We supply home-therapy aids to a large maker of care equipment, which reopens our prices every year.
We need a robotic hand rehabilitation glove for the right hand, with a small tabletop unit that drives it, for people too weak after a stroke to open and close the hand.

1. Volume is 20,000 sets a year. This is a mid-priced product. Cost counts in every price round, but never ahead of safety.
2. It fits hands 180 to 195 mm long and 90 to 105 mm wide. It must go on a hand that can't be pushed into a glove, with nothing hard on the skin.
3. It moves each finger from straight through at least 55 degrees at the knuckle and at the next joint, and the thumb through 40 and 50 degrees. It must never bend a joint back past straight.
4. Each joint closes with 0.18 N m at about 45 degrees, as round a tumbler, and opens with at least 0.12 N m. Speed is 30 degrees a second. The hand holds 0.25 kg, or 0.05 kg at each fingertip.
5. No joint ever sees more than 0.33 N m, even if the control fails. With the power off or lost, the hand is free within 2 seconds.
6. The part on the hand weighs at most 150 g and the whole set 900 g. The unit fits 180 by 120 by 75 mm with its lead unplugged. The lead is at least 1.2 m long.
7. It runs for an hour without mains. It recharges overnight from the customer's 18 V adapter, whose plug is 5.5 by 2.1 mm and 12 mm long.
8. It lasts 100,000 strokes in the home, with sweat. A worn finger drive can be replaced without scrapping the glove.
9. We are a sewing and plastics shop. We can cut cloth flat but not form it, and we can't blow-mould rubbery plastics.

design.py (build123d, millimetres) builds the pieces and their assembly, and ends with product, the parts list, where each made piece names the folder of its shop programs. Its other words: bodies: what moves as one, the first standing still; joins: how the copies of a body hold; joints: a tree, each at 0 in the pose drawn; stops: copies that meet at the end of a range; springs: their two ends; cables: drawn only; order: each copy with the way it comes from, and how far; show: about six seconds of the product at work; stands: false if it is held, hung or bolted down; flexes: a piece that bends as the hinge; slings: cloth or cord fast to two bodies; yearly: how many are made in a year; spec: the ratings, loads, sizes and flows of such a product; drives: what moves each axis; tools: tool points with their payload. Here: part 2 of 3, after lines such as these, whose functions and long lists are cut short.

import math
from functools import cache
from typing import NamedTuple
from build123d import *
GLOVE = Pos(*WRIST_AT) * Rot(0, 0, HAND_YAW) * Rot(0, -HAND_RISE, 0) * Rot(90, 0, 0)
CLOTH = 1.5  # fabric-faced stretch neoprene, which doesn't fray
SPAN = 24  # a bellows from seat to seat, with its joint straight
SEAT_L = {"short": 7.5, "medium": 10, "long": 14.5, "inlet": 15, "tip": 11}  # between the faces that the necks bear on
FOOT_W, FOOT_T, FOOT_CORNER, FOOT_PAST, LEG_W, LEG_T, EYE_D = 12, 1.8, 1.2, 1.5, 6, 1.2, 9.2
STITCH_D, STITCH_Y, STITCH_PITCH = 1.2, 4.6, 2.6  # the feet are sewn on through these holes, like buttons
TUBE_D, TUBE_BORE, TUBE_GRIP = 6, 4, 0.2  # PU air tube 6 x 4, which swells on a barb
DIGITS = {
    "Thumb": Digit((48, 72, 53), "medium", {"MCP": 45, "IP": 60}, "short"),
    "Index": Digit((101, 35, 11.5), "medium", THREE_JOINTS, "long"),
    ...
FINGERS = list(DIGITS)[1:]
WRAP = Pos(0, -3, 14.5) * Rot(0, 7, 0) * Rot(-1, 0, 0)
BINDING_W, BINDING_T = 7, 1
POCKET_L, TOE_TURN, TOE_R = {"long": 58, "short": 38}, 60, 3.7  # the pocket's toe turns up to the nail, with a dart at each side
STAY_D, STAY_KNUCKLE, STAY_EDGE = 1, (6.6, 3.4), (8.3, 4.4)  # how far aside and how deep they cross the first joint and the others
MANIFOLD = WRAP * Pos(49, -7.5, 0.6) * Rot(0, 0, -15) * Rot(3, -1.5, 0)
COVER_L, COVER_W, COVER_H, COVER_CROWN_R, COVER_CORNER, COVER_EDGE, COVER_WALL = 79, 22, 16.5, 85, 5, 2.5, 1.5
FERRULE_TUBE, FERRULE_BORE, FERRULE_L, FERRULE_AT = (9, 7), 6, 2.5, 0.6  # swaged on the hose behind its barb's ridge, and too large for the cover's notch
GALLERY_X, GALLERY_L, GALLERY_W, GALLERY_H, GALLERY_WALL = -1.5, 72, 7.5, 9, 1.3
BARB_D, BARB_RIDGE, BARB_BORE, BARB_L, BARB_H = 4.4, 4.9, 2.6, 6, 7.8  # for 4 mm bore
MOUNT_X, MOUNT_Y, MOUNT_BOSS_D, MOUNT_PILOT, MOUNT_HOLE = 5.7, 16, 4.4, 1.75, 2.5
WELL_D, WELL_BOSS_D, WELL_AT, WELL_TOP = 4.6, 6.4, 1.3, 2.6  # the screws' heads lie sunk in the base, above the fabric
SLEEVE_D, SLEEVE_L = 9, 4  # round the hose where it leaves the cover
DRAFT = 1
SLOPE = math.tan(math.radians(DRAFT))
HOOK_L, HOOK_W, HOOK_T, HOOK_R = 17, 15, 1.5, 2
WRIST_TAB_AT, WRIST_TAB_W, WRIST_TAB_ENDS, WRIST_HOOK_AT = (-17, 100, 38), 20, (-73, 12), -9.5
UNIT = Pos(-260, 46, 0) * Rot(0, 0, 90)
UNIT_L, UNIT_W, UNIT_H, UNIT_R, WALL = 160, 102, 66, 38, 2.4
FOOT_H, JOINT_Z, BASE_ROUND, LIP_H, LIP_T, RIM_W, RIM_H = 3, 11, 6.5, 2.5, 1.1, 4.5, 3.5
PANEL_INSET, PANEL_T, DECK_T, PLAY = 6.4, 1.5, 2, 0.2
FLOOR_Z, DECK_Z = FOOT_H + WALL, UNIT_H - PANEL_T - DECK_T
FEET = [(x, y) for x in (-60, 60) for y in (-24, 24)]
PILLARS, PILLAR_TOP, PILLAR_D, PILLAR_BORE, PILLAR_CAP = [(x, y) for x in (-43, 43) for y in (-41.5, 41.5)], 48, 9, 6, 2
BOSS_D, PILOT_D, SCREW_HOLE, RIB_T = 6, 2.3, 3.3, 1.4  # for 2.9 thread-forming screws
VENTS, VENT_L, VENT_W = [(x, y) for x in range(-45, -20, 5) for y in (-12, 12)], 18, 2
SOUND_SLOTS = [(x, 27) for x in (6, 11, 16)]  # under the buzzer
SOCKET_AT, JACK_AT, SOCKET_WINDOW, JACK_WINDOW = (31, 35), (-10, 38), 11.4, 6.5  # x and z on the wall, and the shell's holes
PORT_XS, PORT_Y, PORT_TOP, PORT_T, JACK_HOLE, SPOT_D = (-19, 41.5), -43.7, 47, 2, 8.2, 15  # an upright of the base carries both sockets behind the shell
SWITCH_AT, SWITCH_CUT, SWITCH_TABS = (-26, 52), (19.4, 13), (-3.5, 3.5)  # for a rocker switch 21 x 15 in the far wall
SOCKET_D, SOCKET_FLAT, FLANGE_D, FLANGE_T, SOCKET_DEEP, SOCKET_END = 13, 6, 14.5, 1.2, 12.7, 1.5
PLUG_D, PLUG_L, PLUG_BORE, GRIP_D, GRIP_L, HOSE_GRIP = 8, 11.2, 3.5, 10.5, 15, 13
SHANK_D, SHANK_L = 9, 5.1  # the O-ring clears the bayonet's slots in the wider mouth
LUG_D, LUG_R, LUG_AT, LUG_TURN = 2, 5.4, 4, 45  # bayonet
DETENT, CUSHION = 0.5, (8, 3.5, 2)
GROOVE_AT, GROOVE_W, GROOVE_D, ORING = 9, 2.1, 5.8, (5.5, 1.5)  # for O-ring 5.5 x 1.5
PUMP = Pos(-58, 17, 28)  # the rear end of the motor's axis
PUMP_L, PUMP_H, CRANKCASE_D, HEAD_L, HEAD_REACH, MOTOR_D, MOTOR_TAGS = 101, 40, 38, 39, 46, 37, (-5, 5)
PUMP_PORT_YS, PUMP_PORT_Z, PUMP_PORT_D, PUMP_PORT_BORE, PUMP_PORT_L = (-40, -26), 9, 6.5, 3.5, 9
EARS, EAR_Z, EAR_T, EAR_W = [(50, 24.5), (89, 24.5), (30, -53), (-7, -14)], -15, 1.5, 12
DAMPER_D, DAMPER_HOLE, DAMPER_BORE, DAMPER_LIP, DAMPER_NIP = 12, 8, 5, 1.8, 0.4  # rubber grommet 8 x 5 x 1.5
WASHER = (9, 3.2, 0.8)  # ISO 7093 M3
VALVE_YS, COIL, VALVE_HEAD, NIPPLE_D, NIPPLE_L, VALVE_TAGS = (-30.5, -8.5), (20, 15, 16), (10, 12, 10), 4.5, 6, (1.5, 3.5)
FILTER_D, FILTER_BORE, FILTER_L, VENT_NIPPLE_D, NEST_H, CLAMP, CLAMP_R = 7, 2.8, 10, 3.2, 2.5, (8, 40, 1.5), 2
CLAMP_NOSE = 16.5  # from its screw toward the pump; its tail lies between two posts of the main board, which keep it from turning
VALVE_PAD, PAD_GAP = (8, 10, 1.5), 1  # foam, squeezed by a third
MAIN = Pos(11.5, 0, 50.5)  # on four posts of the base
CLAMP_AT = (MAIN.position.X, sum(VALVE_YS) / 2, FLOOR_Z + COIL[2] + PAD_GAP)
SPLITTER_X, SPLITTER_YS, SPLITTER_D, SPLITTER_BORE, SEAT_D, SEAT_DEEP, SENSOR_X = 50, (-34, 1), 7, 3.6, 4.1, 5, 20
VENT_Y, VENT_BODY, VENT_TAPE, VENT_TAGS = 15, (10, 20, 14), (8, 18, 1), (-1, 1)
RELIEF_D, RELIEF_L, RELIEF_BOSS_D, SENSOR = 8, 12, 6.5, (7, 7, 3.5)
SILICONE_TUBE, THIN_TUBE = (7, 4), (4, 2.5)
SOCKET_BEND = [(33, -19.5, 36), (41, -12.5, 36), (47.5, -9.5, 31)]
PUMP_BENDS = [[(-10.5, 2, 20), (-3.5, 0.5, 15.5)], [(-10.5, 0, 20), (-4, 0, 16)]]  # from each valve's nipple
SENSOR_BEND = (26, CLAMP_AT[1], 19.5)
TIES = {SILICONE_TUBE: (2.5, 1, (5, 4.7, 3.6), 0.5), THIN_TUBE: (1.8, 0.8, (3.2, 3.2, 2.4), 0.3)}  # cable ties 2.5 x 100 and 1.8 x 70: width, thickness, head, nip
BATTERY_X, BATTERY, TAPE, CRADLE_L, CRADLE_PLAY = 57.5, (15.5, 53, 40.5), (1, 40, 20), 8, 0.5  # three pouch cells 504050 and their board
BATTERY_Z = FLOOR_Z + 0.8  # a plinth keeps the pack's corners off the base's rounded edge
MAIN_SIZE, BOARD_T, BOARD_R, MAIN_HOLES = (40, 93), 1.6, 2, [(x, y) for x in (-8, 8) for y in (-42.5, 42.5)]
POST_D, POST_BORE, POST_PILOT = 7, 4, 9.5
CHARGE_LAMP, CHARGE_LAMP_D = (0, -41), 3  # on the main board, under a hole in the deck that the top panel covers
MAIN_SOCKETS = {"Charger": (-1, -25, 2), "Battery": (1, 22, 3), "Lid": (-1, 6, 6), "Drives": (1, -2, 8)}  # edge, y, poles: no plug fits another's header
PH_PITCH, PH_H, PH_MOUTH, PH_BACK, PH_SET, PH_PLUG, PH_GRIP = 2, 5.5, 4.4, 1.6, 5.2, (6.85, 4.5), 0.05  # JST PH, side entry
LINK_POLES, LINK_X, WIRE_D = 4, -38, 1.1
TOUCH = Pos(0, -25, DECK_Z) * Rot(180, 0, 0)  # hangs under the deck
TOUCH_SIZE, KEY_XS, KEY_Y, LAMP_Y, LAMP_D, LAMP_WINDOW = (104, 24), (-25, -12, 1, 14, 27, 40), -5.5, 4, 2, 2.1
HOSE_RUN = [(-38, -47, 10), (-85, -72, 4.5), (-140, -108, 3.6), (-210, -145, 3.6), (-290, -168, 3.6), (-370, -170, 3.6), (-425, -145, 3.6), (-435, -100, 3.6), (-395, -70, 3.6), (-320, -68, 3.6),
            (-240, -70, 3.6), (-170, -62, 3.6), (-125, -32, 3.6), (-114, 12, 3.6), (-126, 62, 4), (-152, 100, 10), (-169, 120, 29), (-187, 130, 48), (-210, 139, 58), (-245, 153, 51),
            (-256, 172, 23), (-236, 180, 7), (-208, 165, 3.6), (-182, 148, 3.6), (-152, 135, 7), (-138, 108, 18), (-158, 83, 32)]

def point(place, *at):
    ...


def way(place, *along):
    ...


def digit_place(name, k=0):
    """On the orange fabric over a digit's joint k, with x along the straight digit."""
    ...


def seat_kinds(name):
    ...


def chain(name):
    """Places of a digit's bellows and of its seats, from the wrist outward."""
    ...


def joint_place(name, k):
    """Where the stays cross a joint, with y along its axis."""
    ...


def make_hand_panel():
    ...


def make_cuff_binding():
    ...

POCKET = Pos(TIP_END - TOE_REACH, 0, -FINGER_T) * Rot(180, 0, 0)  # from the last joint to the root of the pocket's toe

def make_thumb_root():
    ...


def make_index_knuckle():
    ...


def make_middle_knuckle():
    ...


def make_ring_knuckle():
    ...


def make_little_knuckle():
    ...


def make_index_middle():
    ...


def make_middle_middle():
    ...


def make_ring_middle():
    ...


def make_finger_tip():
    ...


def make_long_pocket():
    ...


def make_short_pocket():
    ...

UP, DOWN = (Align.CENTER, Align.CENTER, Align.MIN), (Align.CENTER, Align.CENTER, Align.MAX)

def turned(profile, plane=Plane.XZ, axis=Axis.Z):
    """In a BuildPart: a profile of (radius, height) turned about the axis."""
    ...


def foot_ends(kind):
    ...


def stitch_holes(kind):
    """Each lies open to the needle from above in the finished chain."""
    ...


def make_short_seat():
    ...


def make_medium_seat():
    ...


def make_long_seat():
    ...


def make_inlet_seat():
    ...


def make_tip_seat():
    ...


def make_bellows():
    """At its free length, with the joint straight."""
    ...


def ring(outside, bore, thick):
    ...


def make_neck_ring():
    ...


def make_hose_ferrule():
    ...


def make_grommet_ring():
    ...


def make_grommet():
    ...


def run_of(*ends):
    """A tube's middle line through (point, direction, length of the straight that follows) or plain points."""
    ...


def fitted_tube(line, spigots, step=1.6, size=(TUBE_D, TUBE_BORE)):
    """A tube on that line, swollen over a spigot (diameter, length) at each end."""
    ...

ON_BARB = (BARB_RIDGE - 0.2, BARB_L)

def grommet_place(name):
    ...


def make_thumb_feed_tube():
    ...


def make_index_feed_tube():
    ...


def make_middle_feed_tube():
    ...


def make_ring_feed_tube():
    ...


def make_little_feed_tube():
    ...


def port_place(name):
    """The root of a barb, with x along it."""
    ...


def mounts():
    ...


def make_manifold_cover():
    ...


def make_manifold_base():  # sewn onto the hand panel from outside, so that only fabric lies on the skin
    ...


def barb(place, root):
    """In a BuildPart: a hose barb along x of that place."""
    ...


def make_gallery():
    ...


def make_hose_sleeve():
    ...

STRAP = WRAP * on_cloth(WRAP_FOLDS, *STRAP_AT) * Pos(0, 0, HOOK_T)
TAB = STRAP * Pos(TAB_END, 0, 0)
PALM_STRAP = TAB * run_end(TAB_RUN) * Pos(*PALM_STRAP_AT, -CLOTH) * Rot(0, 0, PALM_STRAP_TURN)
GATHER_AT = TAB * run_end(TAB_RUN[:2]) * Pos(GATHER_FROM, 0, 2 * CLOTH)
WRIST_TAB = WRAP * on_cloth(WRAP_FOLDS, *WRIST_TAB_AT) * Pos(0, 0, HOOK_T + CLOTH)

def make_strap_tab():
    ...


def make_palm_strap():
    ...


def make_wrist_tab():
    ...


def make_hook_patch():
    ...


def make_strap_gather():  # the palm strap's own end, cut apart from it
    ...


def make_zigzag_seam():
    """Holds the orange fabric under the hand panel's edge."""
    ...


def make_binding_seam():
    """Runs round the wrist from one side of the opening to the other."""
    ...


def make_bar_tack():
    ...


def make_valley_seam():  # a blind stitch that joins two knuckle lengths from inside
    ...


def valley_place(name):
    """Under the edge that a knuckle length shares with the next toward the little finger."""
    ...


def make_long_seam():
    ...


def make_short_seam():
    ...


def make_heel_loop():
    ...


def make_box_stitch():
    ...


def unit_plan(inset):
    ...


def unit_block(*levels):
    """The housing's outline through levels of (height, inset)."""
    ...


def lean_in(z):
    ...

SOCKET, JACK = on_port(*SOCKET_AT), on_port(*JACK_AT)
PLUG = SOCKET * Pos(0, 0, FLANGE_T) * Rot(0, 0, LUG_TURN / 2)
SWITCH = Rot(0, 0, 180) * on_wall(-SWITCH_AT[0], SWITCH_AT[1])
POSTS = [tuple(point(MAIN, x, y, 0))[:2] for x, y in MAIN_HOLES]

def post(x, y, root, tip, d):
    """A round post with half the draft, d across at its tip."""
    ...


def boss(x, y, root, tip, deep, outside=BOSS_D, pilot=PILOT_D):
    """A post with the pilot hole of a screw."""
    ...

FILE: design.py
def shell_outside():
    return unit_block((JOINT_Z, 0), (UNIT_H - RIM_H, lean_in(UNIT_H - RIM_H)), (UNIT_H, lean_in(UNIT_H) + RIM_W))


def shell_room():
    """What the shell encloses, less its bosses."""
    bosses = [boss(x, y, DECK_Z, PILLAR_TOP, 13) for x, y in PILLARS]
    step = JOINT_Z + LIP_H + PLAY
    with BuildPart() as room:
        add(unit_block((JOINT_Z, WALL), (DECK_Z - 1.5, WALL + lean_in(DECK_Z - 1.5)), (DECK_Z, WALL + lean_in(DECK_Z) + 1.5)))
        add(unit_block((JOINT_Z, WALL - LIP_T - PLAY), (step, WALL - LIP_T - PLAY + lean_in(step))))
        add([body for body, _ in bosses], mode=Mode.SUBTRACT)
        add([pilot for _, pilot in bosses])
    return room.part


def panel_recess():
    with BuildPart() as recess:
        add(unit_block((UNIT_H - PANEL_T, PANEL_INSET), (UNIT_H, PANEL_INSET - PANEL_T * SLOPE)))
        with Locations(*[point(TOUCH, x, LAMP_Y, 0) for x in KEY_XS]):
            Cylinder(LAMP_D / 2, DECK_T, align=UP)
        with Locations(point(MAIN, *CHARGE_LAMP, DECK_Z - MAIN.position.Z)):
            Cylinder(CHARGE_LAMP_D / 2, DECK_T, align=UP)
    return recess.part


def socket_section(play):
    with BuildSketch() as section:
        Circle(SOCKET_D / 2 + play)
        with Locations((0, SOCKET_FLAT + play)):
            Rectangle(SOCKET_D, SOCKET_D, align=(Align.CENTER, Align.MIN), mode=Mode.SUBTRACT)
    return section.sketch


def wall_holes(reach):
    """Holes for the hose's plug and the charger's, from inside the wall to that far outside."""
    with BuildPart() as holes:
        with BuildSketch(Plane.XZ.offset(UNIT_W / 2 - WALL - 1)):
            for at, d in ((SOCKET_AT, SOCKET_WINDOW), (JACK_AT, JACK_WINDOW)):
                with Locations(at):
                    Circle(d / 2)
        extrude(amount=WALL + 1 + reach)
    return holes.part


def switch_hole(reach):
    with BuildPart() as hole:
        with BuildSketch(Plane.XZ.offset(WALL + 1 - UNIT_W / 2)):
            with Locations(SWITCH_AT):
                Rectangle(*SWITCH_CUT)
        extrude(amount=-WALL - 1 - reach)
    return hole.part


def make_unit_shell():
    with BuildPart() as shell:
        add(shell_outside())
        add([shell_room(), panel_recess(), wall_holes(1), switch_hole(1)], mode=Mode.SUBTRACT)
    return shell.part


def base_dish(inset):
    with BuildPart() as dish:
        add(unit_block((FOOT_H + inset, inset + lean_in(FOOT_H + inset)), (JOINT_Z, inset)))
        fillet(dish.faces().sort_by(Axis.Z)[0].edges(), BASE_ROUND - inset)
    return dish.part


def base_outside():
    """The dish with its lip, and stock above it for the pillars."""
    top = JOINT_Z + LIP_H
    return base_dish(0) + unit_block((JOINT_Z, WALL - LIP_T), (top, WALL - LIP_T + 0.15)) + unit_block((top, WALL + 0.2), (MAIN.position.Z + 1, WALL + 0.2))


def base_room():
    """What the base holds, less its pillars, posts, upright, valve nests and battery cradle. Each pump mount sits on a cross of ribs, round a post that its washer is screwed down on."""
    ears, ear_z = [tuple(point(PUMP, x, y, 0))[:2] for x, y in EARS], PUMP.position.Z + EAR_Z
    ear_bosses = [boss(x, y, FLOOR_Z - 1, ear_z + DAMPER_LIP - DAMPER_NIP, 9.4, DAMPER_BORE, MOUNT_PILOT) for x, y in ears]
    bosses = [*ear_bosses, boss(*CLAMP_AT[:2], FLOOR_Z, CLAMP_AT[2], COIL[2] + PAD_GAP - 0.2), *(boss(x, y, FLOOR_Z - 1, MAIN.position.Z, POST_PILOT, POST_D) for x, y in POSTS)]
    with BuildPart() as ribs:
        with BuildSketch(Plane.XY.offset(PORT_TOP)):
            with Locations((PORT_XS[0], PORT_Y)):
                Rectangle(PORT_XS[1] - PORT_XS[0], PORT_T, align=(Align.MIN, Align.MAX))
        extrude(amount=FLOOR_Z - 1 - PORT_TOP, taper=-DRAFT / 2)
        with BuildSketch(Plane.XY.offset(FLOOR_Z - 1)):
            with Locations(*ears):
                Rectangle(DAMPER_D - 1, RIB_T)
                Rectangle(RIB_T, DAMPER_D - 1)
        extrude(amount=ear_z - EAR_T - DAMPER_LIP - FLOOR_Z + 1, taper=DRAFT / 2)
        with BuildSketch(Plane.XY.offset(FLOOR_Z)):
            with Locations(*[(COIL[0] / 2, y) for y in VALVE_YS]):
                Rectangle(COIL[0] + 2 * (PLAY + RIB_T), COIL[1] + 2 * (PLAY + RIB_T))
                Rectangle(COIL[0] + 2 * PLAY, COIL[1] + 2 * PLAY, mode=Mode.SUBTRACT)
        extrude(amount=NEST_H)
        with BuildSketch(Plane.XY.offset(FLOOR_Z)):
            with Locations((BATTERY_X - TAPE[0], 0)):
                with Locations((-RIB_T, 0)):
                    Rectangle(CRADLE_L + RIB_T, BATTERY[1] + 2 * (CRADLE_PLAY + RIB_T), align=(Align.MIN, Align.CENTER))
                Rectangle(CRADLE_L, BATTERY[1] + 2 * CRADLE_PLAY, align=(Align.MIN, Align.CENTER), mode=Mode.SUBTRACT)
        extrude(amount=TAPE[2] + 2, taper=DRAFT / 2)
        with BuildSketch(Plane.XY.offset(BATTERY_Z)):
            with Locations((BATTERY_X + BATTERY[0] / 2, 0)):
                Rectangle(BATTERY[0] + 2 * TAPE[0] + RIB_T, BATTERY[1] + 2 * CRADLE_PLAY + RIB_T)
        extrude(amount=FLOOR_Z - 1 - BATTERY_Z)
    with BuildPart() as room:
        add(base_dish(WALL))
        add(unit_block((JOINT_Z, WALL), (PILLAR_TOP + 5, WALL)))
        add([ribs.part, *(body for body, _ in bosses), *(post(x, y, FLOOR_Z - 1, PILLAR_TOP, PILLAR_D) for x, y in PILLARS)], mode=Mode.SUBTRACT)
        add([pilot for _, pilot in bosses])
    return room.part


def base_openings():
    with BuildPart() as openings:
        add([post(x, y, FOOT_H, PILLAR_TOP - PILLAR_CAP, PILLAR_BORE) for x, y in PILLARS])
        add([post(x, y, FOOT_H, MAIN.position.Z - POST_PILOT - PILLAR_CAP, POST_BORE) for x, y in POSTS])
        with Locations(*[(x, y, PILLAR_TOP) for x, y in PILLARS]):
            Cylinder(SCREW_HOLE / 2, PILLAR_CAP, align=DOWN)
        with BuildSketch(Plane.XY.offset(FOOT_H)):
            with Locations(*VENTS, *SOUND_SLOTS):
                SlotOverall(VENT_L, VENT_W, rotation=90)
        extrude(amount=WALL)
    return openings.part


def port_holes(reach):
    """Holes for the air socket and the charging jack, each with a face spotted square for its flange."""
    with BuildPart() as holes:
        with BuildSketch(Plane.XZ.offset(-PORT_Y - 1)):
            with Locations(SOCKET_AT):
                add(socket_section(0.1))
            with Locations(JACK_AT):
                Circle(JACK_HOLE / 2 + 0.05)
        extrude(amount=PORT_T + 1.5)
        for place in (SOCKET, JACK):
            with BuildSketch(Plane(place)):
                Circle(SPOT_D / 2)
            extrude(amount=reach, dir=(0, -1, 0))
    return holes.part


def make_unit_base():
    with BuildPart() as base:
        add(base_outside())
        add([base_room(), base_openings(), port_holes(2)], mode=Mode.SUBTRACT)
    return base.part


def make_top_panel():
    with BuildPart() as panel:
        with BuildSketch():
            add(unit_plan(PANEL_INSET + PLAY))
        extrude(amount=PANEL_T)
    return panel.part


def make_foot():
    with BuildPart() as foot:
        Cone(4.2, 5, FOOT_H, align=DOWN)
    return foot.part


# ---- Hose coupling; z = 0 is the upright for the socket, and the socket's face for the plug
def socket_outside():
    end = FLANGE_T - SOCKET_DEEP - SOCKET_END
    with BuildPart() as body:
        with BuildSketch():
            add(socket_section(0))
        extrude(amount=end)
        Cylinder(FLANGE_D / 2, FLANGE_T, align=UP)
        fillet(body.faces().sort_by(Axis.Z)[0].edges(), 0.4)
        fillet(body.edges().sort_by(Axis.Z)[-1], 0.4)
        turned([(0, end), (SOCKET_FLAT - 0.5, end), (BARB_D / 2, end - 0.4), (0, end - 0.4)])  # draft for the halves
        barb(Pos(0, 0, end) * Rot(0, 90, 0), 1)
    return body.part


def socket_windows():
    """The turn of the bayonet, open to both sides, with a pocket for each lug at its end."""
    turn = math.sin(math.radians(LUG_TURN / 2))
    with BuildPart() as windows:
        with Locations((0, 0, FLANGE_T - LUG_AT - DETENT - PLAY / 2)):
            Box(2 * FLANGE_D, 2 * LUG_R * turn + LUG_D + PLAY, LUG_D + PLAY)
        for side in (-1, 1):
            with BuildSketch(Plane.YZ):
                with Locations((side * (LUG_R + SHANK_D / 2) / 2 * turn, FLANGE_T - LUG_AT)):
                    SlotOverall(LUG_D + 4 * PLAY, LUG_D)
            extrude(amount=side * FLANGE_D)
    return windows.part


def socket_bore():
    radius, mouth, step, floor = (PLUG_D + PLAY) / 2, (SHANK_D + PLAY) / 2, FLANGE_T - SHANK_L - DETENT, FLANGE_T - SOCKET_DEEP
    with BuildPart() as bore:
        turned([(0, floor), (radius, floor), (radius, step - 1.5), (mouth, step - 0.2), (mouth + SHANK_L * SLOPE / 2, FLANGE_T - 0.3), (mouth + 0.3, FLANGE_T), (0, FLANGE_T)])
        with BuildSketch(Plane.XY.offset(FLANGE_T)):
            Circle(LUG_R + PLAY)
            Rectangle(FLANGE_D, LUG_D + 2 * PLAY, rotation=-LUG_TURN / 2, mode=Mode.INTERSECT)
        extrude(amount=-LUG_AT - DETENT - PLAY)
    return bore.part


def socket_way():
    return Pos(0, 0, FLANGE_T - SOCKET_DEEP) * Cylinder(BARB_BORE / 2, SOCKET_END + BARB_L, align=DOWN, mode=Mode.PRIVATE)


def make_air_socket():
    with BuildPart() as socket:
        add(socket_outside())
        add([socket_bore(), socket_way(), socket_windows()], mode=Mode.SUBTRACT)
    return socket.part


def plug_outside():
    nose, grip, groove = PLUG_D / 2, GRIP_D / 2, GROOVE_D / 2
    near, far = -GROOVE_AT + GROOVE_W / 2, -GROOVE_AT - GROOVE_W / 2
    with BuildPart() as body:
        with BuildSketch(Plane.YZ):
            with Locations((0, -LUG_AT)):
                Circle(LUG_D / 2)
        extrude(amount=LUG_R + 1, both=True)
        Cylinder(LUG_R, PLUG_L, rotation=(0, 0, 90), align=DOWN, mode=Mode.INTERSECT)
        turned([(0, -PLUG_L), (nose - 0.5, -PLUG_L), (nose, 0.6 - PLUG_L), (nose, far), (groove, far), (groove, near), (nose, near), (nose, -SHANK_L - 0.5),
                (SHANK_D / 2, -SHANK_L), (SHANK_D / 2, DETENT + PLAY), (grip, DETENT + PLAY), (grip - 0.4, GRIP_L), (0, GRIP_L)])
        fillet(body.edges().sort_by(Axis.Z)[-1], 0.6)
    return body.part


def plug_bores():
    """The seat of the hose, and the way through the nose."""
    floor = GRIP_L - HOSE_GRIP
    with BuildPart() as seat_bore:
        turned([(0, floor), (TUBE_D / 2 + 0.02, floor), (TUBE_D / 2 + 0.02 + HOSE_GRIP * SLOPE / 2, GRIP_L - 0.4), (TUBE_D / 2 + 0.5, GRIP_L), (0, GRIP_L)])
    return seat_bore.part, post(0, 0, -PLUG_L, floor, PLUG_BORE)


def make_hose_plug():
    with BuildPart() as plug:
        add(plug_outside())
        add(plug_bores(), mode=Mode.SUBTRACT)
    return plug.part


def make_o_ring():
    with BuildPart() as seal:
        Torus(sum(ORING) / 2, ORING[1] / 2)
    return seal.part


def make_plug_cushion():
    return ring(*CUSHION)


def make_hose():
    port, plug = GLOVE * MANIFOLD * port_place("Hose"), UNIT * PLUG
    line = run_of((point(port, 0.3, 0, 0), way(port, 1, 0, 0), BARB_L + 4), *(Vector(p) for p in HOSE_RUN), (point(plug, 0, 0, GRIP_L + 3), way(plug, 0, 0, -1), HOSE_GRIP + 3))
    return fitted_tube(line, (ON_BARB, (TUBE_BORE + TUBE_GRIP, 0)), 3)


# ---- Pump, valves and their air lines
def make_pump():
    with BuildPart() as pump:
        with BuildSketch(Plane.YZ):
            Circle(CRANKCASE_D / 2)
            with Locations((-HEAD_REACH, 0)):
                RectangleRounded(HEAD_REACH - 4, PUMP_H, 4, align=(Align.MIN, Align.CENTER))
        extrude(amount=HEAD_L)
        with BuildSketch(Plane.YZ.offset(HEAD_L)):
            Circle(MOTOR_D / 2)
        extrude(amount=PUMP_L - HEAD_L)
        with BuildSketch(Plane.YZ.offset(HEAD_L)):
            with Locations(*[(y, PUMP_PORT_Z) for y in PUMP_PORT_YS]):
                Circle(PUMP_PORT_D / 2)
                Circle(PUMP_PORT_BORE / 2, mode=Mode.SUBTRACT)
        extrude(amount=PUMP_PORT_L)
        with BuildSketch(Plane.XY.offset(EAR_Z)):
            for x, y in EARS:
                root = Vector(x, 0) if x > HEAD_L else Vector(x, y + 10) if x > 0 else Vector(x + 10, y)
                with Locations((root + Vector(x, y)) / 2):
                    SlotCenterToCenter((root - Vector(x, y)).length, EAR_W, rotation=90 * (x > 0))
            with Locations(*EARS):
                Circle(DAMPER_HOLE / 2, mode=Mode.SUBTRACT)
        extrude(amount=-EAR_T)
        with Locations(*[(PUMP_L, y, 8) for y in MOTOR_TAGS]):
            Box(3, 2, 0.5, align=(Align.MIN, Align.CENTER, Align.MAX))
    return pump.part


def make_damper():
    with BuildPart() as damper:
        with Locations((0, 0, DAMPER_LIP / 2), (0, 0, -EAR_T - DAMPER_LIP / 2)):
            Cylinder(DAMPER_D / 2, DAMPER_LIP)
        fillet(damper.edges().filter_by(GeomType.CIRCLE), 0.4 * DAMPER_LIP)
        Cylinder(DAMPER_HOLE / 2, EAR_T, align=DOWN)
        Cylinder(DAMPER_BORE / 2, 10, mode=Mode.SUBTRACT)
    return damper.part


def make_pump_washer():
    return ring(*WASHER)


VALVES = [Pos(0, y, FLOOR_Z) for y in VALVE_YS]
PUMP_NIPPLE = Pos(COIL[0] + VALVE_HEAD[0] / 2, 0, (COIL[2] + VALVE_HEAD[2]) / 2)  # places on a valve, with z along the port
GLOVE_NIPPLE = Pos(COIL[0] + VALVE_HEAD[0], 0, COIL[2] / 2) * Rot(0, 90, 0)

ROOM_NIPPLE = Pos(0, 0, COIL[2] / 2) * Rot(0, -90, 0)
SPLITTER = Pos(SPLITTER_X, 0, FLOOR_Z + COIL[2] / 2)
SPIGOTS = {"Outlet": (Pos(-SPLITTER_D / 2, VALVE_YS[0], 0) * Rot(0, -90, 0), NIPPLE_D), "Inlet": (Pos(-SPLITTER_D / 2, VALVE_YS[1], 0) * Rot(0, -90, 0), NIPPLE_D),
           "Sensor": (Pos(-SPLITTER_D / 2, CLAMP_AT[1], 0) * Rot(0, -90, 0), VENT_NIPPLE_D), "Socket": (Pos(0, VALVE_YS[1], SPLITTER_D / 2), NIPPLE_D)}
RELIEF = Pos(0, CLAMP_AT[1], SPLITTER_D / 2 + SEAT_DEEP)  # the mouth of the relief valve's seat on the splitter
SOCKET_BARB = SOCKET * Pos(0, 0, FLANGE_T - SOCKET_DEEP - SOCKET_END) * Rot(180, 0, 0)
PUMP_PORTS = [PUMP * Pos(HEAD_L, y, PUMP_PORT_Z) * Rot(0, 90, 0) for y in PUMP_PORT_YS]
SENSOR_AT = Pos(SENSOR_X, CLAMP_AT[1], MAIN.position.Z) * Rot(180, 0, 0)
SENSOR_NIPPLE = SENSOR_AT * Pos(0, 0, SENSOR[2])
VENT = Pos(SPLITTER_X, VENT_Y, SPLITTER.position.Z)  # the vent valve, at the root of its nipple
VENT_NIPPLE, VENT_OUTLET = Rot(90, 0, 0), Pos(0, VENT_BODY[1] - 5, VENT_BODY[2] / 2)


def make_valve():
    """The body that the normally closed and the normally open valve share."""
    with BuildPart() as valve:
        Box(*COIL, align=(Align.MIN, Align.CENTER, Align.MIN))
        with Locations((COIL[0], 0, COIL[2] / 2)):
            Box(*VALVE_HEAD, align=(Align.MIN, Align.CENTER, Align.CENTER))
        for place, d in ((PUMP_NIPPLE, NIPPLE_D), (GLOVE_NIPPLE, NIPPLE_D), (ROOM_NIPPLE, VENT_NIPPLE_D)):
            with Locations(place):
                Cylinder(d / 2, NIPPLE_L, align=UP)
                Cylinder(d / 2 - 0.7, NIPPLE_L, align=UP, mode=Mode.SUBTRACT)
        with Locations(*[(x, 1.5 - COIL[1] / 2, COIL[2]) for x in VALVE_TAGS]):
            Cylinder(0.4, 2, align=UP)
    return valve.part


def make_vent_valve():
    with BuildPart() as valve:
        Box(*VENT_BODY, align=(Align.CENTER, Align.MIN, Align.CENTER))
        with Locations(VENT_NIPPLE, VENT_OUTLET):
            Cylinder(VENT_NIPPLE_D / 2, NIPPLE_L, align=UP)
            Cylinder(1, NIPPLE_L, align=UP, mode=Mode.SUBTRACT)
        with Locations(*[(x, 3, VENT_BODY[2] / 2) for x in VENT_TAGS]):
            Cylinder(0.4, 2, align=UP)
    return valve.part


def make_vent_tape():
    with BuildPart() as tape:
        Box(*VENT_TAPE, align=DOWN)
    return tape.part


def make_filter():
    with BuildPart() as cap:
        Cylinder(FILTER_D / 2, FILTER_L, align=UP)
        fillet(cap.edges().sort_by(Axis.Z)[-1], 1.5)
        Cylinder(FILTER_BORE / 2, NIPPLE_L + 2, align=UP, mode=Mode.SUBTRACT)
    return cap.part


def make_valve_clamp():
    with BuildPart() as clamp:
        with BuildSketch():
            with Locations((0, CLAMP_NOSE)):
                RectangleRounded(*CLAMP[:2], CLAMP_R, align=(Align.CENTER, Align.MAX))
            Circle(SCREW_HOLE / 2, mode=Mode.SUBTRACT)
        extrude(amount=CLAMP[2])
    return clamp.part


def make_valve_pad():
    with BuildPart() as pad:
        Box(*VALVE_PAD, align=DOWN)
    return pad.part


def splitter_outside():
    with BuildPart() as body:
        with BuildSketch(Plane.XZ.offset(-SPLITTER_YS[0])):
            Circle(SPLITTER_D / 2)
        extrude(amount=SPLITTER_YS[0] - SPLITTER_YS[1])
        for place, d in SPIGOTS.values():
            with Locations(place * Pos(0, 0, -SPLITTER_D / 2)):
                Cone(d / 2 + 0.15, d / 2 - 0.05, NIPPLE_L + SPLITTER_D / 2, align=UP)
        add(post(0, RELIEF.position.Y, 0, RELIEF.position.Z, RELIEF_BOSS_D))
    return body.part


def splitter_pin(name):
    """The bore of a spigot, the relief valve's seat, or the long bore with the vent line's seat."""
    if name == "Vent":
        mouth = SPLITTER_YS[1]
        return Rot(-90, 0, 0) * (post(0, 0, mouth, mouth - SEAT_DEEP, SEAT_D) + post(0, 0, mouth - SEAT_DEEP, SPLITTER_YS[0] + 1.5, SPLITTER_BORE - 0.25))
    if name == "Relief":
        return RELIEF * (post(0, 0, 0, -SEAT_DEEP, SEAT_D) + post(0, 0, -SEAT_DEEP, -RELIEF.position.Z, BARB_BORE))
    place, d = SPIGOTS[name]
    return place * post(0, 0, NIPPLE_L, -SPLITTER_D / 2, d - 2.2)


def make_splitter():
    with BuildPart() as splitter:
        add(splitter_outside())
        add([splitter_pin(name) for name in (*SPIGOTS, "Relief", "Vent")], mode=Mode.SUBTRACT)
    return splitter.part


def make_relief_valve():
    stem, deep = THIN_TUBE[0] / 2, SEAT_DEEP - 0.5
    with BuildPart() as relief:
        turned([(1, 0), (1, -deep), (stem, -deep), (stem, 0), (RELIEF_D / 2, 0), (RELIEF_D / 2, RELIEF_L - 1), (RELIEF_D / 2 - 1, RELIEF_L), (0, RELIEF_L), (0, 0)])
    return relief.part


def make_pressure_sensor():
    with BuildPart() as sensor:
        Box(*SENSOR, align=UP)
        with Locations((0, 0, SENSOR[2])):
            Cylinder(VENT_NIPPLE_D / 2, NIPPLE_L, align=UP)
            Cylinder(0.5, NIPPLE_L, align=UP, mode=Mode.SUBTRACT)
        with GridLocations(SENSOR[0] + 1.5, 2.54, 2, 3):
            Box(1.5, 0.5, 0.3, align=UP)
    return sensor.part


def air_line(start, end, via, size=SILICONE_TUBE):
    """A tube between two spigots, each (place with z along it, diameter, length)."""
    (a, a_d, a_l), (b, b_d, b_l) = start, end
    line = run_of((point(a, 0, 0, 0.5), way(a, 0, 0, 1), a_l - 0.5), *(Vector(p) for p in via), (point(b, 0, 0, b_l), way(b, 0, 0, -1), b_l - 0.5))
    return fitted_tube(line, ((a_d, a_l), (b_d, b_l)), 2, size)


def pump_line(k):
    return air_line((PUMP_PORTS[k], PUMP_PORT_D, PUMP_PORT_L), (VALVES[k] * PUMP_NIPPLE, NIPPLE_D, NIPPLE_L), [point(VALVES[k] * PUMP_NIPPLE, *at) for at in PUMP_BENDS[k]])


def make_pressure_line():
    return pump_line(0)


def make_suction_line():
    return pump_line(1)


def make_socket_line():
    return air_line((SOCKET_BARB, BARB_RIDGE - 0.2, BARB_L), (SPLITTER * SPIGOTS["Socket"][0], NIPPLE_D, NIPPLE_L), SOCKET_BEND)


def make_sensor_line():
    return air_line((SPLITTER * SPIGOTS["Sensor"][0], VENT_NIPPLE_D, NIPPLE_L), (SENSOR_NIPPLE, VENT_NIPPLE_D, NIPPLE_L), [SENSOR_BEND], THIN_TUBE)


def make_vent_line():
    start = point(SPLITTER, 0, SPLITTER_YS[1] - SEAT_DEEP, 0)
    return fitted_tube(run_of((start, Vector(0, 1, 0), VENT_Y - 0.5 - start.Y)), ((THIN_TUBE[1] + TUBE_GRIP, 0), (VENT_NIPPLE_D, NIPPLE_L)), 2, THIN_TUBE)


def swollen(spigot_d, size=SILICONE_TUBE):
    """A tube's outside on a spigot."""
    return size[0] + spigot_d - TUBE_GRIP - size[1]


def make_valve_line():
    return ring(swollen(NIPPLE_D), NIPPLE_D - TUBE_GRIP, SPLITTER_X - SPLITTER_D / 2 - GLOVE_NIPPLE.position.X - 1)


def cable_tie(spigot_d, size=SILICONE_TUBE):
    """Drawn tight round the tube on a spigot, with its head toward +x."""
    width, thick, head, nip = TIES[size]
    radius = (swollen(spigot_d, size) - nip) / 2
    with BuildPart() as tie:
        Cylinder(radius + thick, width)
        with Locations((radius + head[2] / 2, radius, 0)):
            Box(head[2], head[0], head[1])
        with Locations((radius / 2, radius + thick / 2, 0)):
            Box(radius, thick, width)
        Cylinder(radius, head[1], mode=Mode.SUBTRACT)
    return tie.part


def make_pump_tie():
    return cable_tie(PUMP_PORT_D)


def make_line_tie():
    return cable_tie(NIPPLE_D)


def make_small_tie():
    return cable_tie(VENT_NIPPLE_D, THIN_TUBE)


# ---- Battery, boards and connectors
def make_battery():
    with BuildPart() as pack:
        Box(*BATTERY, align=(Align.MIN, Align.CENTER, Align.MIN))
        fillet(pack.edges().filter_by(Axis.Z), 1.5)
    return pack.part


def make_battery_tape():
    with BuildPart() as tape:
        Box(*TAPE, align=(Align.MAX, Align.CENTER, Align.MIN))
    return tape.part


def make_main_board():
    with BuildPart() as board:
        with BuildSketch():
            RectangleRounded(*MAIN_SIZE, BOARD_R)
            with Locations(*MAIN_HOLES):
                Circle(SCREW_HOLE / 2, mode=Mode.SUBTRACT)
        extrude(amount=BOARD_T)
    return board.part


def make_touch_board():
    with BuildPart() as board:
        with BuildSketch():
            RectangleRounded(*TOUCH_SIZE, BOARD_R)
            with Locations(*[(x, LAMP_Y) for x in KEY_XS]):
                Circle(LAMP_WINDOW / 2, mode=Mode.SUBTRACT)  # for the round body of a reverse-mount Osram PointLED
        extrude(amount=BOARD_T)
    return board.part


HEADERS = {name: (MAIN * Pos(edge * (MAIN_SIZE[0] / 2 - PH_SET), y, BOARD_T) * Rot(0, 0, 90 * edge), poles) for name, (edge, y, poles) in MAIN_SOCKETS.items()}
HEADERS["Link"] = (TOUCH * Pos(LINK_X, PH_SET - TOUCH_SIZE[1] / 2, BOARD_T), LINK_POLES)


@cache
def lead_plug(poles, grip=PH_GRIP):
    """JST PHR housing, as it sits in its header, with the key on top."""
    with BuildPart() as housing:
        with Locations((0, PH_BACK - 1, PH_H / 2)):
            Box(poles * PH_PITCH + 1.8 + grip, *PH_PLUG, align=(Align.CENTER, Align.MAX, Align.CENTER))
            Box(poles * PH_PITCH - 2, PH_PLUG[0] - 2, PH_H / 2, align=(Align.CENTER, Align.MAX, Align.MIN))
    return housing.part


@cache
def header(poles):
    """JST S-PH-SM4-TB on the board's face, with its mouth to -y."""
    with BuildPart() as housing:
        with Locations((0, PH_BACK, 0)):
            Box(poles * PH_PITCH + 3.9, PH_BACK + PH_MOUTH, PH_H, align=(Align.CENTER, Align.MAX, Align.MIN))
            with GridLocations(PH_PITCH, 1, poles, 1):
                Box(0.5, 2.6, 0.3, align=(Align.CENTER, Align.MIN, Align.MIN))
        add([lead_plug(poles, 0), Pos(0, -2, 0) * lead_plug(poles, 0)], mode=Mode.SUBTRACT)
    return housing.part


def make_jack():
    with BuildPart() as jack:
        turned([(0, -13), (3.25, -13), (3.25, -8), (4, -8), (4, 0), (5, 0), (5, 2), (2.85, 2), (2.85, -7.5), (1, -7.5), (1, 0), (0, 0)])
    return jack.part


def make_power_switch():
    """Snaps into its cut-out; z = 0 is the wall's face."""
    with BuildPart() as switch:
        Box(21, 15, 2, align=UP)
        Box(19, 12.7, 11, align=DOWN)
        with BuildSketch(Plane.XZ):
            Polygon((-8.3, 2), (8.3, 2), (8.3, 5.1), (-8.3, 2.1), align=None)
        extrude(amount=5, both=True)
        with BuildSketch(Plane.XZ):
            Polygon((9.5, -WALL), (10.2, -WALL), (9.5, -8), align=None)
            mirror(about=Plane.YZ)
        extrude(amount=2.5, both=True)
        with Locations(*[(x, 0, -11) for x in SWITCH_TABS]):
            Box(0.8, 4.8, 6.1, align=DOWN)
    return switch.part


def make_jack_nut():
    with BuildPart() as nut:
        with BuildSketch():
            RegularPolygon(6.5, 6, major_radius=False)
            Circle(4, mode=Mode.SUBTRACT)
        extrude(amount=4)
    return nut.part


@cache
def tapping_screw(d, length):
    head_d, head_h = {2.2: (4.2, 1.8), 2.9: (5.5, 2.4)}[d]
    with BuildPart() as screw:
        turned([(0, -length), (0.1 * d, -length), (d / 2, 0.8 * d - length), (d / 2, 0), (head_d / 2, 0), (head_d / 2, 0.58 * head_h), (0.33 * head_d, head_h), (0, head_h)])
        with Locations((0, 0, head_h)):
            for turn in (0, 90):
                Box(d, 0.2 * d, head_h / 2, rotation=(0, 0, turn), align=DOWN, mode=Mode.SUBTRACT)
    return screw.part


# ---- Where the copies lie, in the order of their numbers
JOINTS = [(name, k) for name, digit in DIGITS.items() for k in range(len(digit.joints))]
SEATS = [(name, k) for name, digit in DIGITS.items() for k in range(len(digit.joints) + 1)]
SEATS_OF = {kind: [(name, k) for name, k in SEATS if seat_kinds(name)[k] == kind] for kind in SEAT_L}
NECKS = [(name, k, side) for name, k in JOINTS for side in (-1, 1)]
POCKETS_OF = {kind: [name for name, digit in DIGITS.items() if digit.pocket == kind] for kind in POCKET_L}
HOOKS = [STRAP * Pos(0, 0, -HOOK_T), WRIST_TAB * Pos(0, WRIST_HOOK_AT, -CLOTH - HOOK_T)]
DAMPERS = [PUMP * Pos(x, y, EAR_Z) for x, y in EARS]
WASHERS = [place * Pos(0, 0, DAMPER_LIP - DAMPER_NIP) for place in DAMPERS]
PUMP_LINES = ["Pressure line-1", "Suction line-1"]
VALVE_COPIES = ["Outlet valve-1", "Inlet valve-1"]
# Each tie: the line that it squeezes, what that sits on, and its place
PUMP_TIES = [(line, "Pump-1", port * Pos(0, 0, PUMP_PORT_L / 2) * Rot(0, 0, turn)) for line, port, turn in zip(PUMP_LINES, PUMP_PORTS, (180, 90))]
LINE_TIES = [*[(line, valve, place * PUMP_NIPPLE * Pos(0, 0, 4.5)) for line, valve, place in zip(PUMP_LINES, VALVE_COPIES, VALVES)],
             *[(f"Valve line-{k + 1}", VALVE_COPIES[k], VALVES[k] * GLOVE_NIPPLE * Pos(0, 0, 4.5) * Rot(0, 0, 180)) for k in range(2)],
             *[(f"Valve line-{k + 1}", "Splitter-1", SPLITTER * SPIGOTS[name][0] * Pos(0, 0, 4.5)) for k, name in enumerate(("Outlet", "Inlet"))],
             ("Socket line-1", "Splitter-1", SPLITTER * SPIGOTS["Socket"][0] * Pos(0, 0, 3.5) * Rot(0, 0, 180)), ("Socket line-1", "Air socket-1", SOCKET_BARB * Pos(0, 0, 3))]
SMALL_TIES = [("Vent line-1", "Vent valve-1", VENT * VENT_NIPPLE * Pos(0, 0, 3) * Rot(0, 0, 90)), ("Sensor line-1", "Pressure sensor-1", SENSOR_NIPPLE * Pos(0, 0, 3.5) * Rot(0, 0, 180)),
              ("Sensor line-1", "Splitter-1", SPLITTER * SPIGOTS["Sensor"][0] * Pos(0, 0, 3.5))]
SLEEVE = GLOVE * MANIFOLD * port_place("Hose") * Pos(COVER_W / 2 + GALLERY_X - GALLERY_W / 2, 0, 0) * Rot(0, 90, 0)
FERRULE = GLOVE * MANIFOLD * port_place("Hose") * Pos(FERRULE_AT, 0, 0) * Rot(0, 90, 0)


def seat_places(kind):
    return [GLOVE * chain(name)[1][k] for name, k in SEATS_OF[kind]]


def neck_place(name, k, side):
    """At the end of a bellows' neck, with z toward its folds."""
    return GLOVE * chain(name)[0][k] * Rot(0, -90 * side, 0) * Pos(0, 0, -SPAN / 2)


if __name__ == "__main__":
    short_seat, medium_seat, long_seat, inlet_seat, tip_seat = make_short_seat(), make_medium_seat(), make_long_seat(), make_inlet_seat(), make_tip_seat()
    bellows, neck_ring, grommet, grommet_ring = make_bellows(), make_neck_ring(), make_grommet(), make_grommet_ring()
    hook_patch, foot, damper, valve, air_filter, valve_line = make_hook_patch(), make_foot(), make_damper(), make_valve(), make_filter(), make_valve_line()
    pump_washer, valve_pad, pump_tie, line_tie, small_tie = make_pump_washer(), make_valve_pad(), make_pump_tie(), make_line_tie(), make_small_tie()
    finger_tip, heel_loop, valley_seam = make_finger_tip(), make_heel_loop(), make_valley_seam()
    assembly = Compound(children=[
        GLOVE * WRAP * make_hand_panel(),  # Hand panel-1
        GLOVE * WRAP * Pos(0, 0, BINDING_T) * make_cuff_binding(),  # Cuff binding-1
        GLOVE * digit_place("Thumb") * make_thumb_root(),  # Thumb root-1
        GLOVE * digit_place("Index") * make_index_knuckle(),  # Index knuckle-1
        GLOVE * digit_place("Middle") * make_middle_knuckle(),  # Middle knuckle-1
        GLOVE * digit_place("Ring") * make_ring_knuckle(),  # Ring knuckle-1
        GLOVE * digit_place("Little") * make_little_knuckle(),  # Little knuckle-1
        GLOVE * digit_place("Index", 1) * make_index_middle(),  # Index middle-1
        GLOVE * digit_place("Middle", 1) * make_middle_middle(),  # Middle middle-1
        GLOVE * digit_place("Ring", 1) * make_ring_middle(),  # Ring middle-1
        *[GLOVE * digit_place(name, -1) * finger_tip for name in DIGITS],  # Finger tip
        *[GLOVE * digit_place(name, -1) * POCKET * make_long_pocket() for name in POCKETS_OF["long"]],  # Long pocket
        *[GLOVE * digit_place(name, -1) * POCKET * make_short_pocket() for name in POCKETS_OF["short"]],  # Short pocket
        GLOVE * WRAP * make_zigzag_seam(),  # Zigzag seam-1
        *[GLOVE * valley_place(name) * valley_seam for name in FINGERS[:-1]],  # Valley seam
        GLOVE * WRAP * Pos(0, 0, BINDING_T) * make_binding_seam(),  # Binding seam-1
        *[GLOVE * digit_place(name, -1) * make_long_seam() for name in POCKETS_OF["long"]],  # Long seam
        *[GLOVE * digit_place(name, -1) * make_short_seam() for name in POCKETS_OF["short"]],  # Short seam
        *[place * Pos(foot_ends("tip")[0] + FOOT_PAST, 0, 0) * heel_loop for place in seat_places("tip")],  # Heel loop
        GLOVE * TAB * make_strap_tab(),  # Strap tab-1
        GLOVE * GATHER_AT * make_strap_gather(),  # Strap gather-1
        GLOVE * GATHER_AT * make_bar_tack(),  # Bar tack-1
        GLOVE * PALM_STRAP * make_palm_strap(),  # Palm strap-1
        GLOVE * WRIST_TAB * make_wrist_tab(),  # Wrist tab-1
        *[GLOVE * place * hook_patch for place in HOOKS],  # Hook patch
        GLOVE * STRAP * Pos(0, 0, CLOTH) * make_box_stitch(),  # Box stitch-1
        *[place * inlet_seat for place in seat_places("inlet")],  # Inlet seat
        *[place * short_seat for place in seat_places("short")],  # Short seat
        *[place * medium_seat for place in seat_places("medium")],  # Medium seat
        *[place * long_seat for place in seat_places("long")],  # Long seat
        *[place * tip_seat for place in seat_places("tip")],  # Tip seat
        *[GLOVE * chain(name)[0][k] * Rot(0, 90, 0) * bellows for name, k in JOINTS],  # Bellows
        *[neck_place(*neck) * neck_ring for neck in NECKS],  # Neck ring
        *[GLOVE * grommet_place(name) * Rot(0, 90, 0) * grommet for name in DIGITS],  # Grommet
        *[GLOVE * grommet_place(name) * Rot(0, 90, 0) * Pos(0, 0, LEG_T / 2) * grommet_ring for name in DIGITS],  # Grommet ring
        GLOVE * make_thumb_feed_tube(),  # Thumb feed tube-1
        GLOVE * make_index_feed_tube(),  # Index feed tube-1
        GLOVE * make_middle_feed_tube(),  # Middle feed tube-1
        GLOVE * make_ring_feed_tube(),  # Ring feed tube-1
        GLOVE * make_little_feed_tube(),  # Little feed tube-1
        GLOVE * MANIFOLD * make_manifold_base(),  # Manifold base-1
        GLOVE * MANIFOLD * make_gallery(),  # Gallery-1
        GLOVE * MANIFOLD * make_manifold_cover(),  # Manifold cover-1
        *[GLOVE * MANIFOLD * Pos(x, y, WELL_AT) * Rot(180, 0, 0) * tapping_screw(2.2, 6.5) for x, y in mounts()],  # Manifold screw
        make_hose(),  # Hose-1
        FERRULE * make_hose_ferrule(),  # Hose ferrule-1
        SLEEVE * make_hose_sleeve(),  # Hose sleeve-1
        UNIT * PLUG * make_hose_plug(),  # Hose plug-1
        UNIT * PLUG * Pos(0, 0, -GROOVE_AT) * make_o_ring(),  # O-ring-1
        UNIT * make_unit_base(),  # Unit base-1
        UNIT * make_unit_shell(),  # Unit shell-1
        UNIT * Pos(0, 0, UNIT_H - PANEL_T) * make_top_panel(),  # Top panel-1
        *[UNIT * Pos(x, y, FOOT_H) * foot for x, y in FEET],  # Foot
        *[UNIT * Pos(x, y, PILLAR_TOP - PILLAR_CAP) * Rot(180, 0, 0) * tapping_screw(2.9, 13) for x, y in PILLARS],  # Case screw
        UNIT * SOCKET * make_air_socket(),  # Air socket-1
        UNIT * SOCKET * Pos(0, 0, FLANGE_T - SOCKET_DEEP) * make_plug_cushion(),  # Plug cushion-1
        UNIT * JACK * make_jack(),  # Charging jack-1
        UNIT * JACK * Pos(0, 0, -PORT_T) * Rot(180, 0, 0) * make_jack_nut(),  # Jack nut-1
        UNIT * SWITCH * make_power_switch(),  # Power switch-1
        UNIT * PUMP * make_pump(),  # Pump-1
        *[UNIT * place * damper for place in DAMPERS],  # Pump mount
        *[UNIT * place * pump_washer for place in WASHERS],  # Pump washer
        *[UNIT * place * Pos(0, 0, WASHER[2]) * tapping_screw(2.2, 9.5) for place in WASHERS],  # Pump screw
        UNIT * VALVES[0] * valve,  # Outlet valve-1
        UNIT * VALVES[1] * valve,  # Inlet valve-1
        UNIT * VENT * make_vent_valve(),  # Vent valve-1
        UNIT * VENT * Pos(0, VENT_BODY[1] / 2, -VENT_BODY[2] / 2) * make_vent_tape(),  # Vent tape-1
        *[UNIT * place * air_filter for place in (*(place * ROOM_NIPPLE for place in VALVES), VENT * VENT_OUTLET)],  # Silencer
        UNIT * Pos(*CLAMP_AT) * make_valve_clamp(),  # Valve clamp-1
        *[UNIT * Pos(CLAMP_AT[0], y, CLAMP_AT[2]) * valve_pad for y in VALVE_YS],  # Valve pad
        UNIT * Pos(*CLAMP_AT) * Pos(0, 0, CLAMP[2]) * tapping_screw(2.9, 9.5),  # Clamp screw-1
        UNIT * SPLITTER * make_splitter(),  # Splitter-1
        UNIT * SPLITTER * RELIEF * make_relief_valve(),  # Relief valve-1
        UNIT * make_pressure_line(),  # Pressure line-1
        UNIT * make_suction_line(),  # Suction line-1
        UNIT * make_socket_line(),  # Socket line-1
        *[UNIT * place * GLOVE_NIPPLE * Pos(0, 0, 0.5) * valve_line for place in VALVES],  # Valve line
        UNIT * make_sensor_line(),  # Sensor line-1
        UNIT * make_vent_line(),  # Vent line-1
        *[UNIT * place * pump_tie for _, _, place in PUMP_TIES],  # Pump tie
        *[UNIT * place * line_tie for _, _, place in LINE_TIES],  # Line tie
        *[UNIT * place * small_tie for _, _, place in SMALL_TIES],  # Small tie
        UNIT * Pos(BATTERY_X, 0, BATTERY_Z) * make_battery(),  # Battery-1
        UNIT * Pos(BATTERY_X, 0, BATTERY_Z + 1) * make_battery_tape(),  # Battery tape-1
        UNIT * MAIN * make_main_board(),  # Main board-1
        *[UNIT * MAIN * Pos(x, y, BOARD_T) * tapping_screw(2.9, 9.5) for x, y in MAIN_HOLES],  # Board screw
        UNIT * SENSOR_AT * make_pressure_sensor(),  # Pressure sensor-1
        UNIT * TOUCH * make_touch_board(),  # Touch board-1
        UNIT * HEADERS["Charger"][0] * header(HEADERS["Charger"][1]),  # Charger header-1
        UNIT * HEADERS["Battery"][0] * header(HEADERS["Battery"][1]),  # Battery header-1
        UNIT * HEADERS["Lid"][0] * header(HEADERS["Lid"][1]),  # Lid header-1
        UNIT * HEADERS["Drives"][0] * header(HEADERS["Drives"][1]),  # Drives header-1
        UNIT * HEADERS["Link"][0] * header(HEADERS["Link"][1]),  # Link header-1
        UNIT * HEADERS["Charger"][0] * lead_plug(HEADERS["Charger"][1]),  # Charger plug-1
        UNIT * HEADERS["Battery"][0] * lead_plug(HEADERS["Battery"][1]),  # Battery plug-1
        UNIT * HEADERS["Lid"][0] * lead_plug(HEADERS["Lid"][1]),  # Lid plug-1
        UNIT * HEADERS["Drives"][0] * lead_plug(HEADERS["Drives"][1]),  # Drives plug-1
        UNIT * HEADERS["Link"][0] * lead_plug(HEADERS["Link"][1]),  # Link plug-1
    ])


# ---- The product
def xyz(vector):
    return [round(v, 3) for v in vector]


def copies(piece, count):
    return [f"{piece}-{k + 1}" for k in range(count)]


def made(name, material, finish, **more):
    return {name: {"folder": name.lower().replace(" ", "_"), "material": material, "finish": finish, **more}}


def bought(name, what, finish=None, material=None, **more):
    return {name: {"bought": what, **({"finish": finish, "material": material} if finish else {}), **more}}


def link(name, k):
    """The body that carries a digit's seat k."""
    return f"{name.lower()} link {k}" if k else "hand"


def axis_name(name, k):
    return f"{name.lower()} {list(DIGITS[name].joints)[k]}"


def on_seat(name, k):
    kind = seat_kinds(name)[k]
    return f"{kind.title()} seat-{SEATS_OF[kind].index((name, k)) + 1}"


def ring_of(*neck):
    return f"Neck ring-{NECKS.index(neck) + 1}"


def rings_on(name, k):
    """The rings round the necks that a seat holds."""
    return [ring_of(*neck) for neck in ((name, k - 1, 1), (name, k, -1)) if neck in NECKS]


def bellows_of(name, k):
    return f"Bellows-{JOINTS.index((name, k)) + 1}"


def number_of(name):
    return list(DIGITS).index(name) + 1


def fabric_over(name, k):
    return ["Thumb root-1" if name == "Thumb" else f"{name} knuckle-1", *[f"{name} middle-1"] * (len(DIGITS[name].joints) - 2), f"Finger tip-{number_of(name)}"][k]


def at_tip(name, what):
    """A digit's pocket or its seam."""
    kind = DIGITS[name].pocket
    return f"{kind.title()} {what}-{POCKETS_OF[kind].index(name) + 1}"


def folding(name, k):
    """The fabric and thread that fold with a joint."""
    return [fabric_over(name, k), *(at_tip(name, what) for what in ("pocket", "seam") if k == len(DIGITS[name].joints) - 1)]


def carried(name, k):
    """What moves with a digit's seat k."""
    return [on_seat(name, k), *rings_on(name, k), bellows_of(name, k) if (name, k) in JOINTS else f"Heel loop-{number_of(name)}", *folding(name, k - 1)]


def stay(name, side):
    """From a stitch hole of the inlet seat, across each joint on its axis, to one of the tip seat."""
    seats, last = chain(name)[1], len(DIGITS[name].joints)
    line = [(0, point(seats[0], stitch_holes("inlet")[-1][0], side * STITCH_Y, -2 * CLOTH - STAY_D / 2)), (0, point(joint_place(name, 0), 0, side * STAY_KNUCKLE[0], 0))]
    for k in range(1, last):
        line += [(k, point(joint_place(name, k), x, side * STAY_EDGE[0], 0)) for x in (-SPAN / 2, 0)]
    line += [(last, point(joint_place(name, last - 1), SPAN / 2, side * STAY_EDGE[0], 0)), (last, point(seats[-1], stitch_holes("tip")[-1][0], side * STITCH_Y, -CLOTH - STAY_D / 2))]
    points = [at for _, at in line]
    ways = [(b - a).normalized() for a, b in zip([points[0], *points], [*points[1:], points[-1]])]
    return {"d": STAY_D, "finish": ORANGE_THREAD, "through": [[link(name, k), xyz(point(GLOVE, *at)), xyz(way(GLOVE, *along))] for (k, at), along in zip(line, ways)]}


def put(what, place=None, along=(0, 0, 1), travel=30, **more):
    step = {"put": [what] if isinstance(what, str) else list(what), **more}
    return step if place is None else {**step, "from": xyz(way(place, *along)), "travel": travel}


def aside(name, steps, place, along=(0, 0, 1), travel=30, **more):
    return [{"group": name, "steps": steps}, put(f"@{name}", place, along, travel, **more)]


def tied(name, *numbers):
    return [put(f"{name} tie-{k}", in_place="tied") for k in numbers]


def pole_ends(name):
    """Where the wires leave a plug, and which way."""
    place, poles = HEADERS[name]
    return [(point(place, (k - (poles - 1) / 2) * PH_PITCH, PH_BACK - 1 - PH_PLUG[0], PH_H / 2), way(place, 0, -1, 0)) for k in range(poles)]

def lead(name, first, via, ends):
    """One wire for each pole from the first on, from the plug over those points of the unit to its (terminal, way out of it)."""
    wires = []
    for k, ((start, out), (end, off)) in enumerate(zip(pole_ends(name)[first:], ends)):
        shift = Vector(1, -1, -1) * (0.9 * (k - (len(ends) - 1) / 2))
        line = [start, *(Vector(p) + shift for p in via), end]
        ways = [out, *((b - a).normalized() for a, b in zip(line, line[2:])), -off]
        wires.append({"d": WIRE_D, "finish": ("red plastic", "black plastic", "yellow plastic", "white plastic")[k], "through": [["hand", xyz(point(UNIT, *p)), xyz(way(UNIT, *w))] for p, w in zip(line, ways)]})
    return wires


ORANGE, ORANGE_THREAD, BLACK = "#f5931e fabric", "#d97a10 fabric", "black fabric"
SKYWARD = Vector(0, 0, 1)
FABRIC = {"Hand panel": BLACK, "Cuff binding": BLACK, "Wrist tab": BLACK, "Hook patch": BLACK, "Strap tab": ORANGE, "Strap gather": ORANGE, "Palm strap": ORANGE,
          **{fabric_over(*joint)[:-2]: ORANGE for joint in JOINTS}, "Long pocket": ORANGE, "Short pocket": ORANGE}
AIR_TUBES = [f"{name} feed tube" for name in DIGITS] + ["Hose"]
PIECES = [
    *[made(name, "fabric", finish, flexible=True) for name, finish in FABRIC.items()],
    *[made(f"{kind.title()} seat", "PA6", "black plastic") for kind in SEAT_L],
    made("Bellows", "TPU", "black plastic", flexible=True),  # polyether grade of Shore A 92, tempered after moulding
    made("Grommet", "TPE", "black rubber"), made("Grommet ring", "stainless steel 304", "stainless steel"),
    *[made(name, "stainless steel 304", "stainless steel", set=True) for name in ("Neck ring", "Hose ferrule")],
    *[made(name, "ABS", "black plastic") for name in ("Manifold base", "Gallery", "Manifold cover")],
    *[made(name, "ABS", "white plastic") for name in ("Hose plug", "Air socket", "Splitter")],
    made("Unit base", "ABS V0", "white plastic"), made("Unit shell", "ABS V0", "white plastic"), made("Top panel", "PC", "#a9adb0 plastic"),
    made("Valve clamp", "galvanised steel DX51D", "zinc steel"), made("Main board", "FR4", "green plastic"), made("Touch board", "FR4", "green plastic"),
    *[bought(name, "polyester sewing thread", finish, "fabric", flexible=True)
      for name, finish in {"Binding seam": BLACK, "Heel loop": BLACK, **dict.fromkeys(["Zigzag seam", "Valley seam", "Box stitch", "Bar tack", "Long seam", "Short seam"], ORANGE_THREAD)}.items()],
    *[bought(name, f"polyurethane air tube {TUBE_D} x {TUBE_BORE}, cut to length", "black rubber", "TPU", flexible=True) for name in AIR_TUBES],
    *[bought(name, f"silicone tube {SILICONE_TUBE[0]} x {SILICONE_TUBE[1]}, cut to length", "white rubber", "silicone", flexible=True) for name in ("Pressure line", "Suction line", "Socket line", "Valve line")],
    *[bought(name, f"polyurethane air tube {THIN_TUBE[0]} x {THIN_TUBE[1]}, cut to length", "blue rubber", "TPU", flexible=True) for name in ("Sensor line", "Vent line")],
    bought("Hose sleeve", f"rubber tube {SLEEVE_D} x {TUBE_D}, cut to length", "black rubber", "rubber", flexible=True),
    *[bought(name, "cable tie 2.5 x 100, nylon, 80 N", "white plastic", "PA6", grams=0.2, flexible=True) for name in ("Pump tie", "Line tie")],
    bought("Small tie", "cable tie 1.8 x 70, nylon, 35 N", "white plastic", "PA6", grams=0.1, flexible=True),
    bought("Pump mount", "rubber grommet for an 8 mm hole, 8 x 5, 1.5 mm panel", "black rubber", "rubber", grams=0.5, flexible=True),
    bought("Pump washer", "large or penny washer ISO7093 M3, 9 x 0.8, zinc steel", "zinc steel", "mild steel S235", grams=0.35),
    bought("Plug cushion", "self-adhesive washer 8 x 3.5 x 2 of extra firm silicone sponge, 0.2 MPa at 25%, primed and laminated with acrylic adhesive on one face", "grey rubber", "foam"),
    bought("Valve pad", "self-adhesive foam pad 1.5 mm", "grey rubber", "foam"),
    bought("Manifold screw", "TAPPING 2.2x6.5", "stainless steel", "stainless steel 304"), bought("Pump screw", "TAPPING 2.2x9.5"),
    bought("Case screw", "TAPPING 2.9x13"), *[bought(name, "TAPPING 2.9x9.5") for name in ("Clamp screw", "Board screw")],
    bought("O-ring", "ORING 5.5x1.5"), bought("Foot", "FOOT 10x3"), bought("Charging jack", "JACK 5.5x2.1"), bought("Jack nut", "ISO4035 M8x1"), bought("Power switch", "SWITCH rocker"),
    bought("Pump", "diaphragm air pump with DC motor 12 V 7 W, 11 L/min, +250 / -75 kPa", "dark grey plastic", "acetal (POM)", grams=305),
    *[bought(f"{name} valve", f"3/2 solenoid air valve 12 V 1.5 W, normally {rest}, for pressure and vacuum", "zinc steel", "mild steel S235", grams=18) for name, rest in (("Outlet", "closed"), ("Inlet", "open"))],
    bought("Vent valve", "2/2 solenoid air valve 12 V 1 W, normally open, 2 mm seat, for pressure and vacuum", "zinc steel", "mild steel S235", grams=10),
    bought("Silencer", "push-on foam filter cap for a 3 mm port", "grey rubber", "foam", grams=0.1),
    bought("Relief valve", "miniature air relief valve, opens at 125 kPa, passes 11 L/min below 135 kPa", "black plastic", "ABS", grams=1),
    bought("Battery", "lithium polymer pack 3S 11.1 V 1200 mAh of 504050 cells, 1.2 A steady and 2.4 A peak, with protection board, balancer and thermistor", "blue plastic", "PVC", grams=66),
    *[bought(name, "double-sided foam tape 1 mm", "grey rubber", "foam") for name in ("Battery tape", "Vent tape")],
    bought("Pressure sensor", "pressure sensor XGZP6859D, -100 to +200 kPa, 5 V", "black plastic", "PPS-GF40", grams=0.4),
    *[bought(f"{name} {what}", kind.format(poles), "white plastic", "PA6", grams=0.1 * poles) for name, (_, poles) in HEADERS.items()
      for what, kind in (("header", "JST S{}B-PH-SM4-TB header"), ("plug", "JST PHR-{} plug"))],
]

JOINS = [
    *[[f"{a}-1", f"{b}-1", "sew"] for a, b in (("Cuff binding", "Hand panel"), ("Wrist tab", "Hand panel"), ("Zigzag seam", "Hand panel"),
                                               ("Palm strap", "Hand panel"), ("Strap tab", "Palm strap"), ("Strap gather", "Strap tab"), ("Hook patch", "Strap tab"), ("Box stitch", "Strap tab"))],
    ["Hook patch-2", "Wrist tab-1", "sew"], ["Binding seam-1", "Cuff binding-1", "sew"], ["Bar tack-1", "Strap gather-1", "sew"],
    *[[fabric_over(name, k), fabric_over(name, k - 1) if k else "Hand panel-1", "sew"] for name, k in JOINTS],
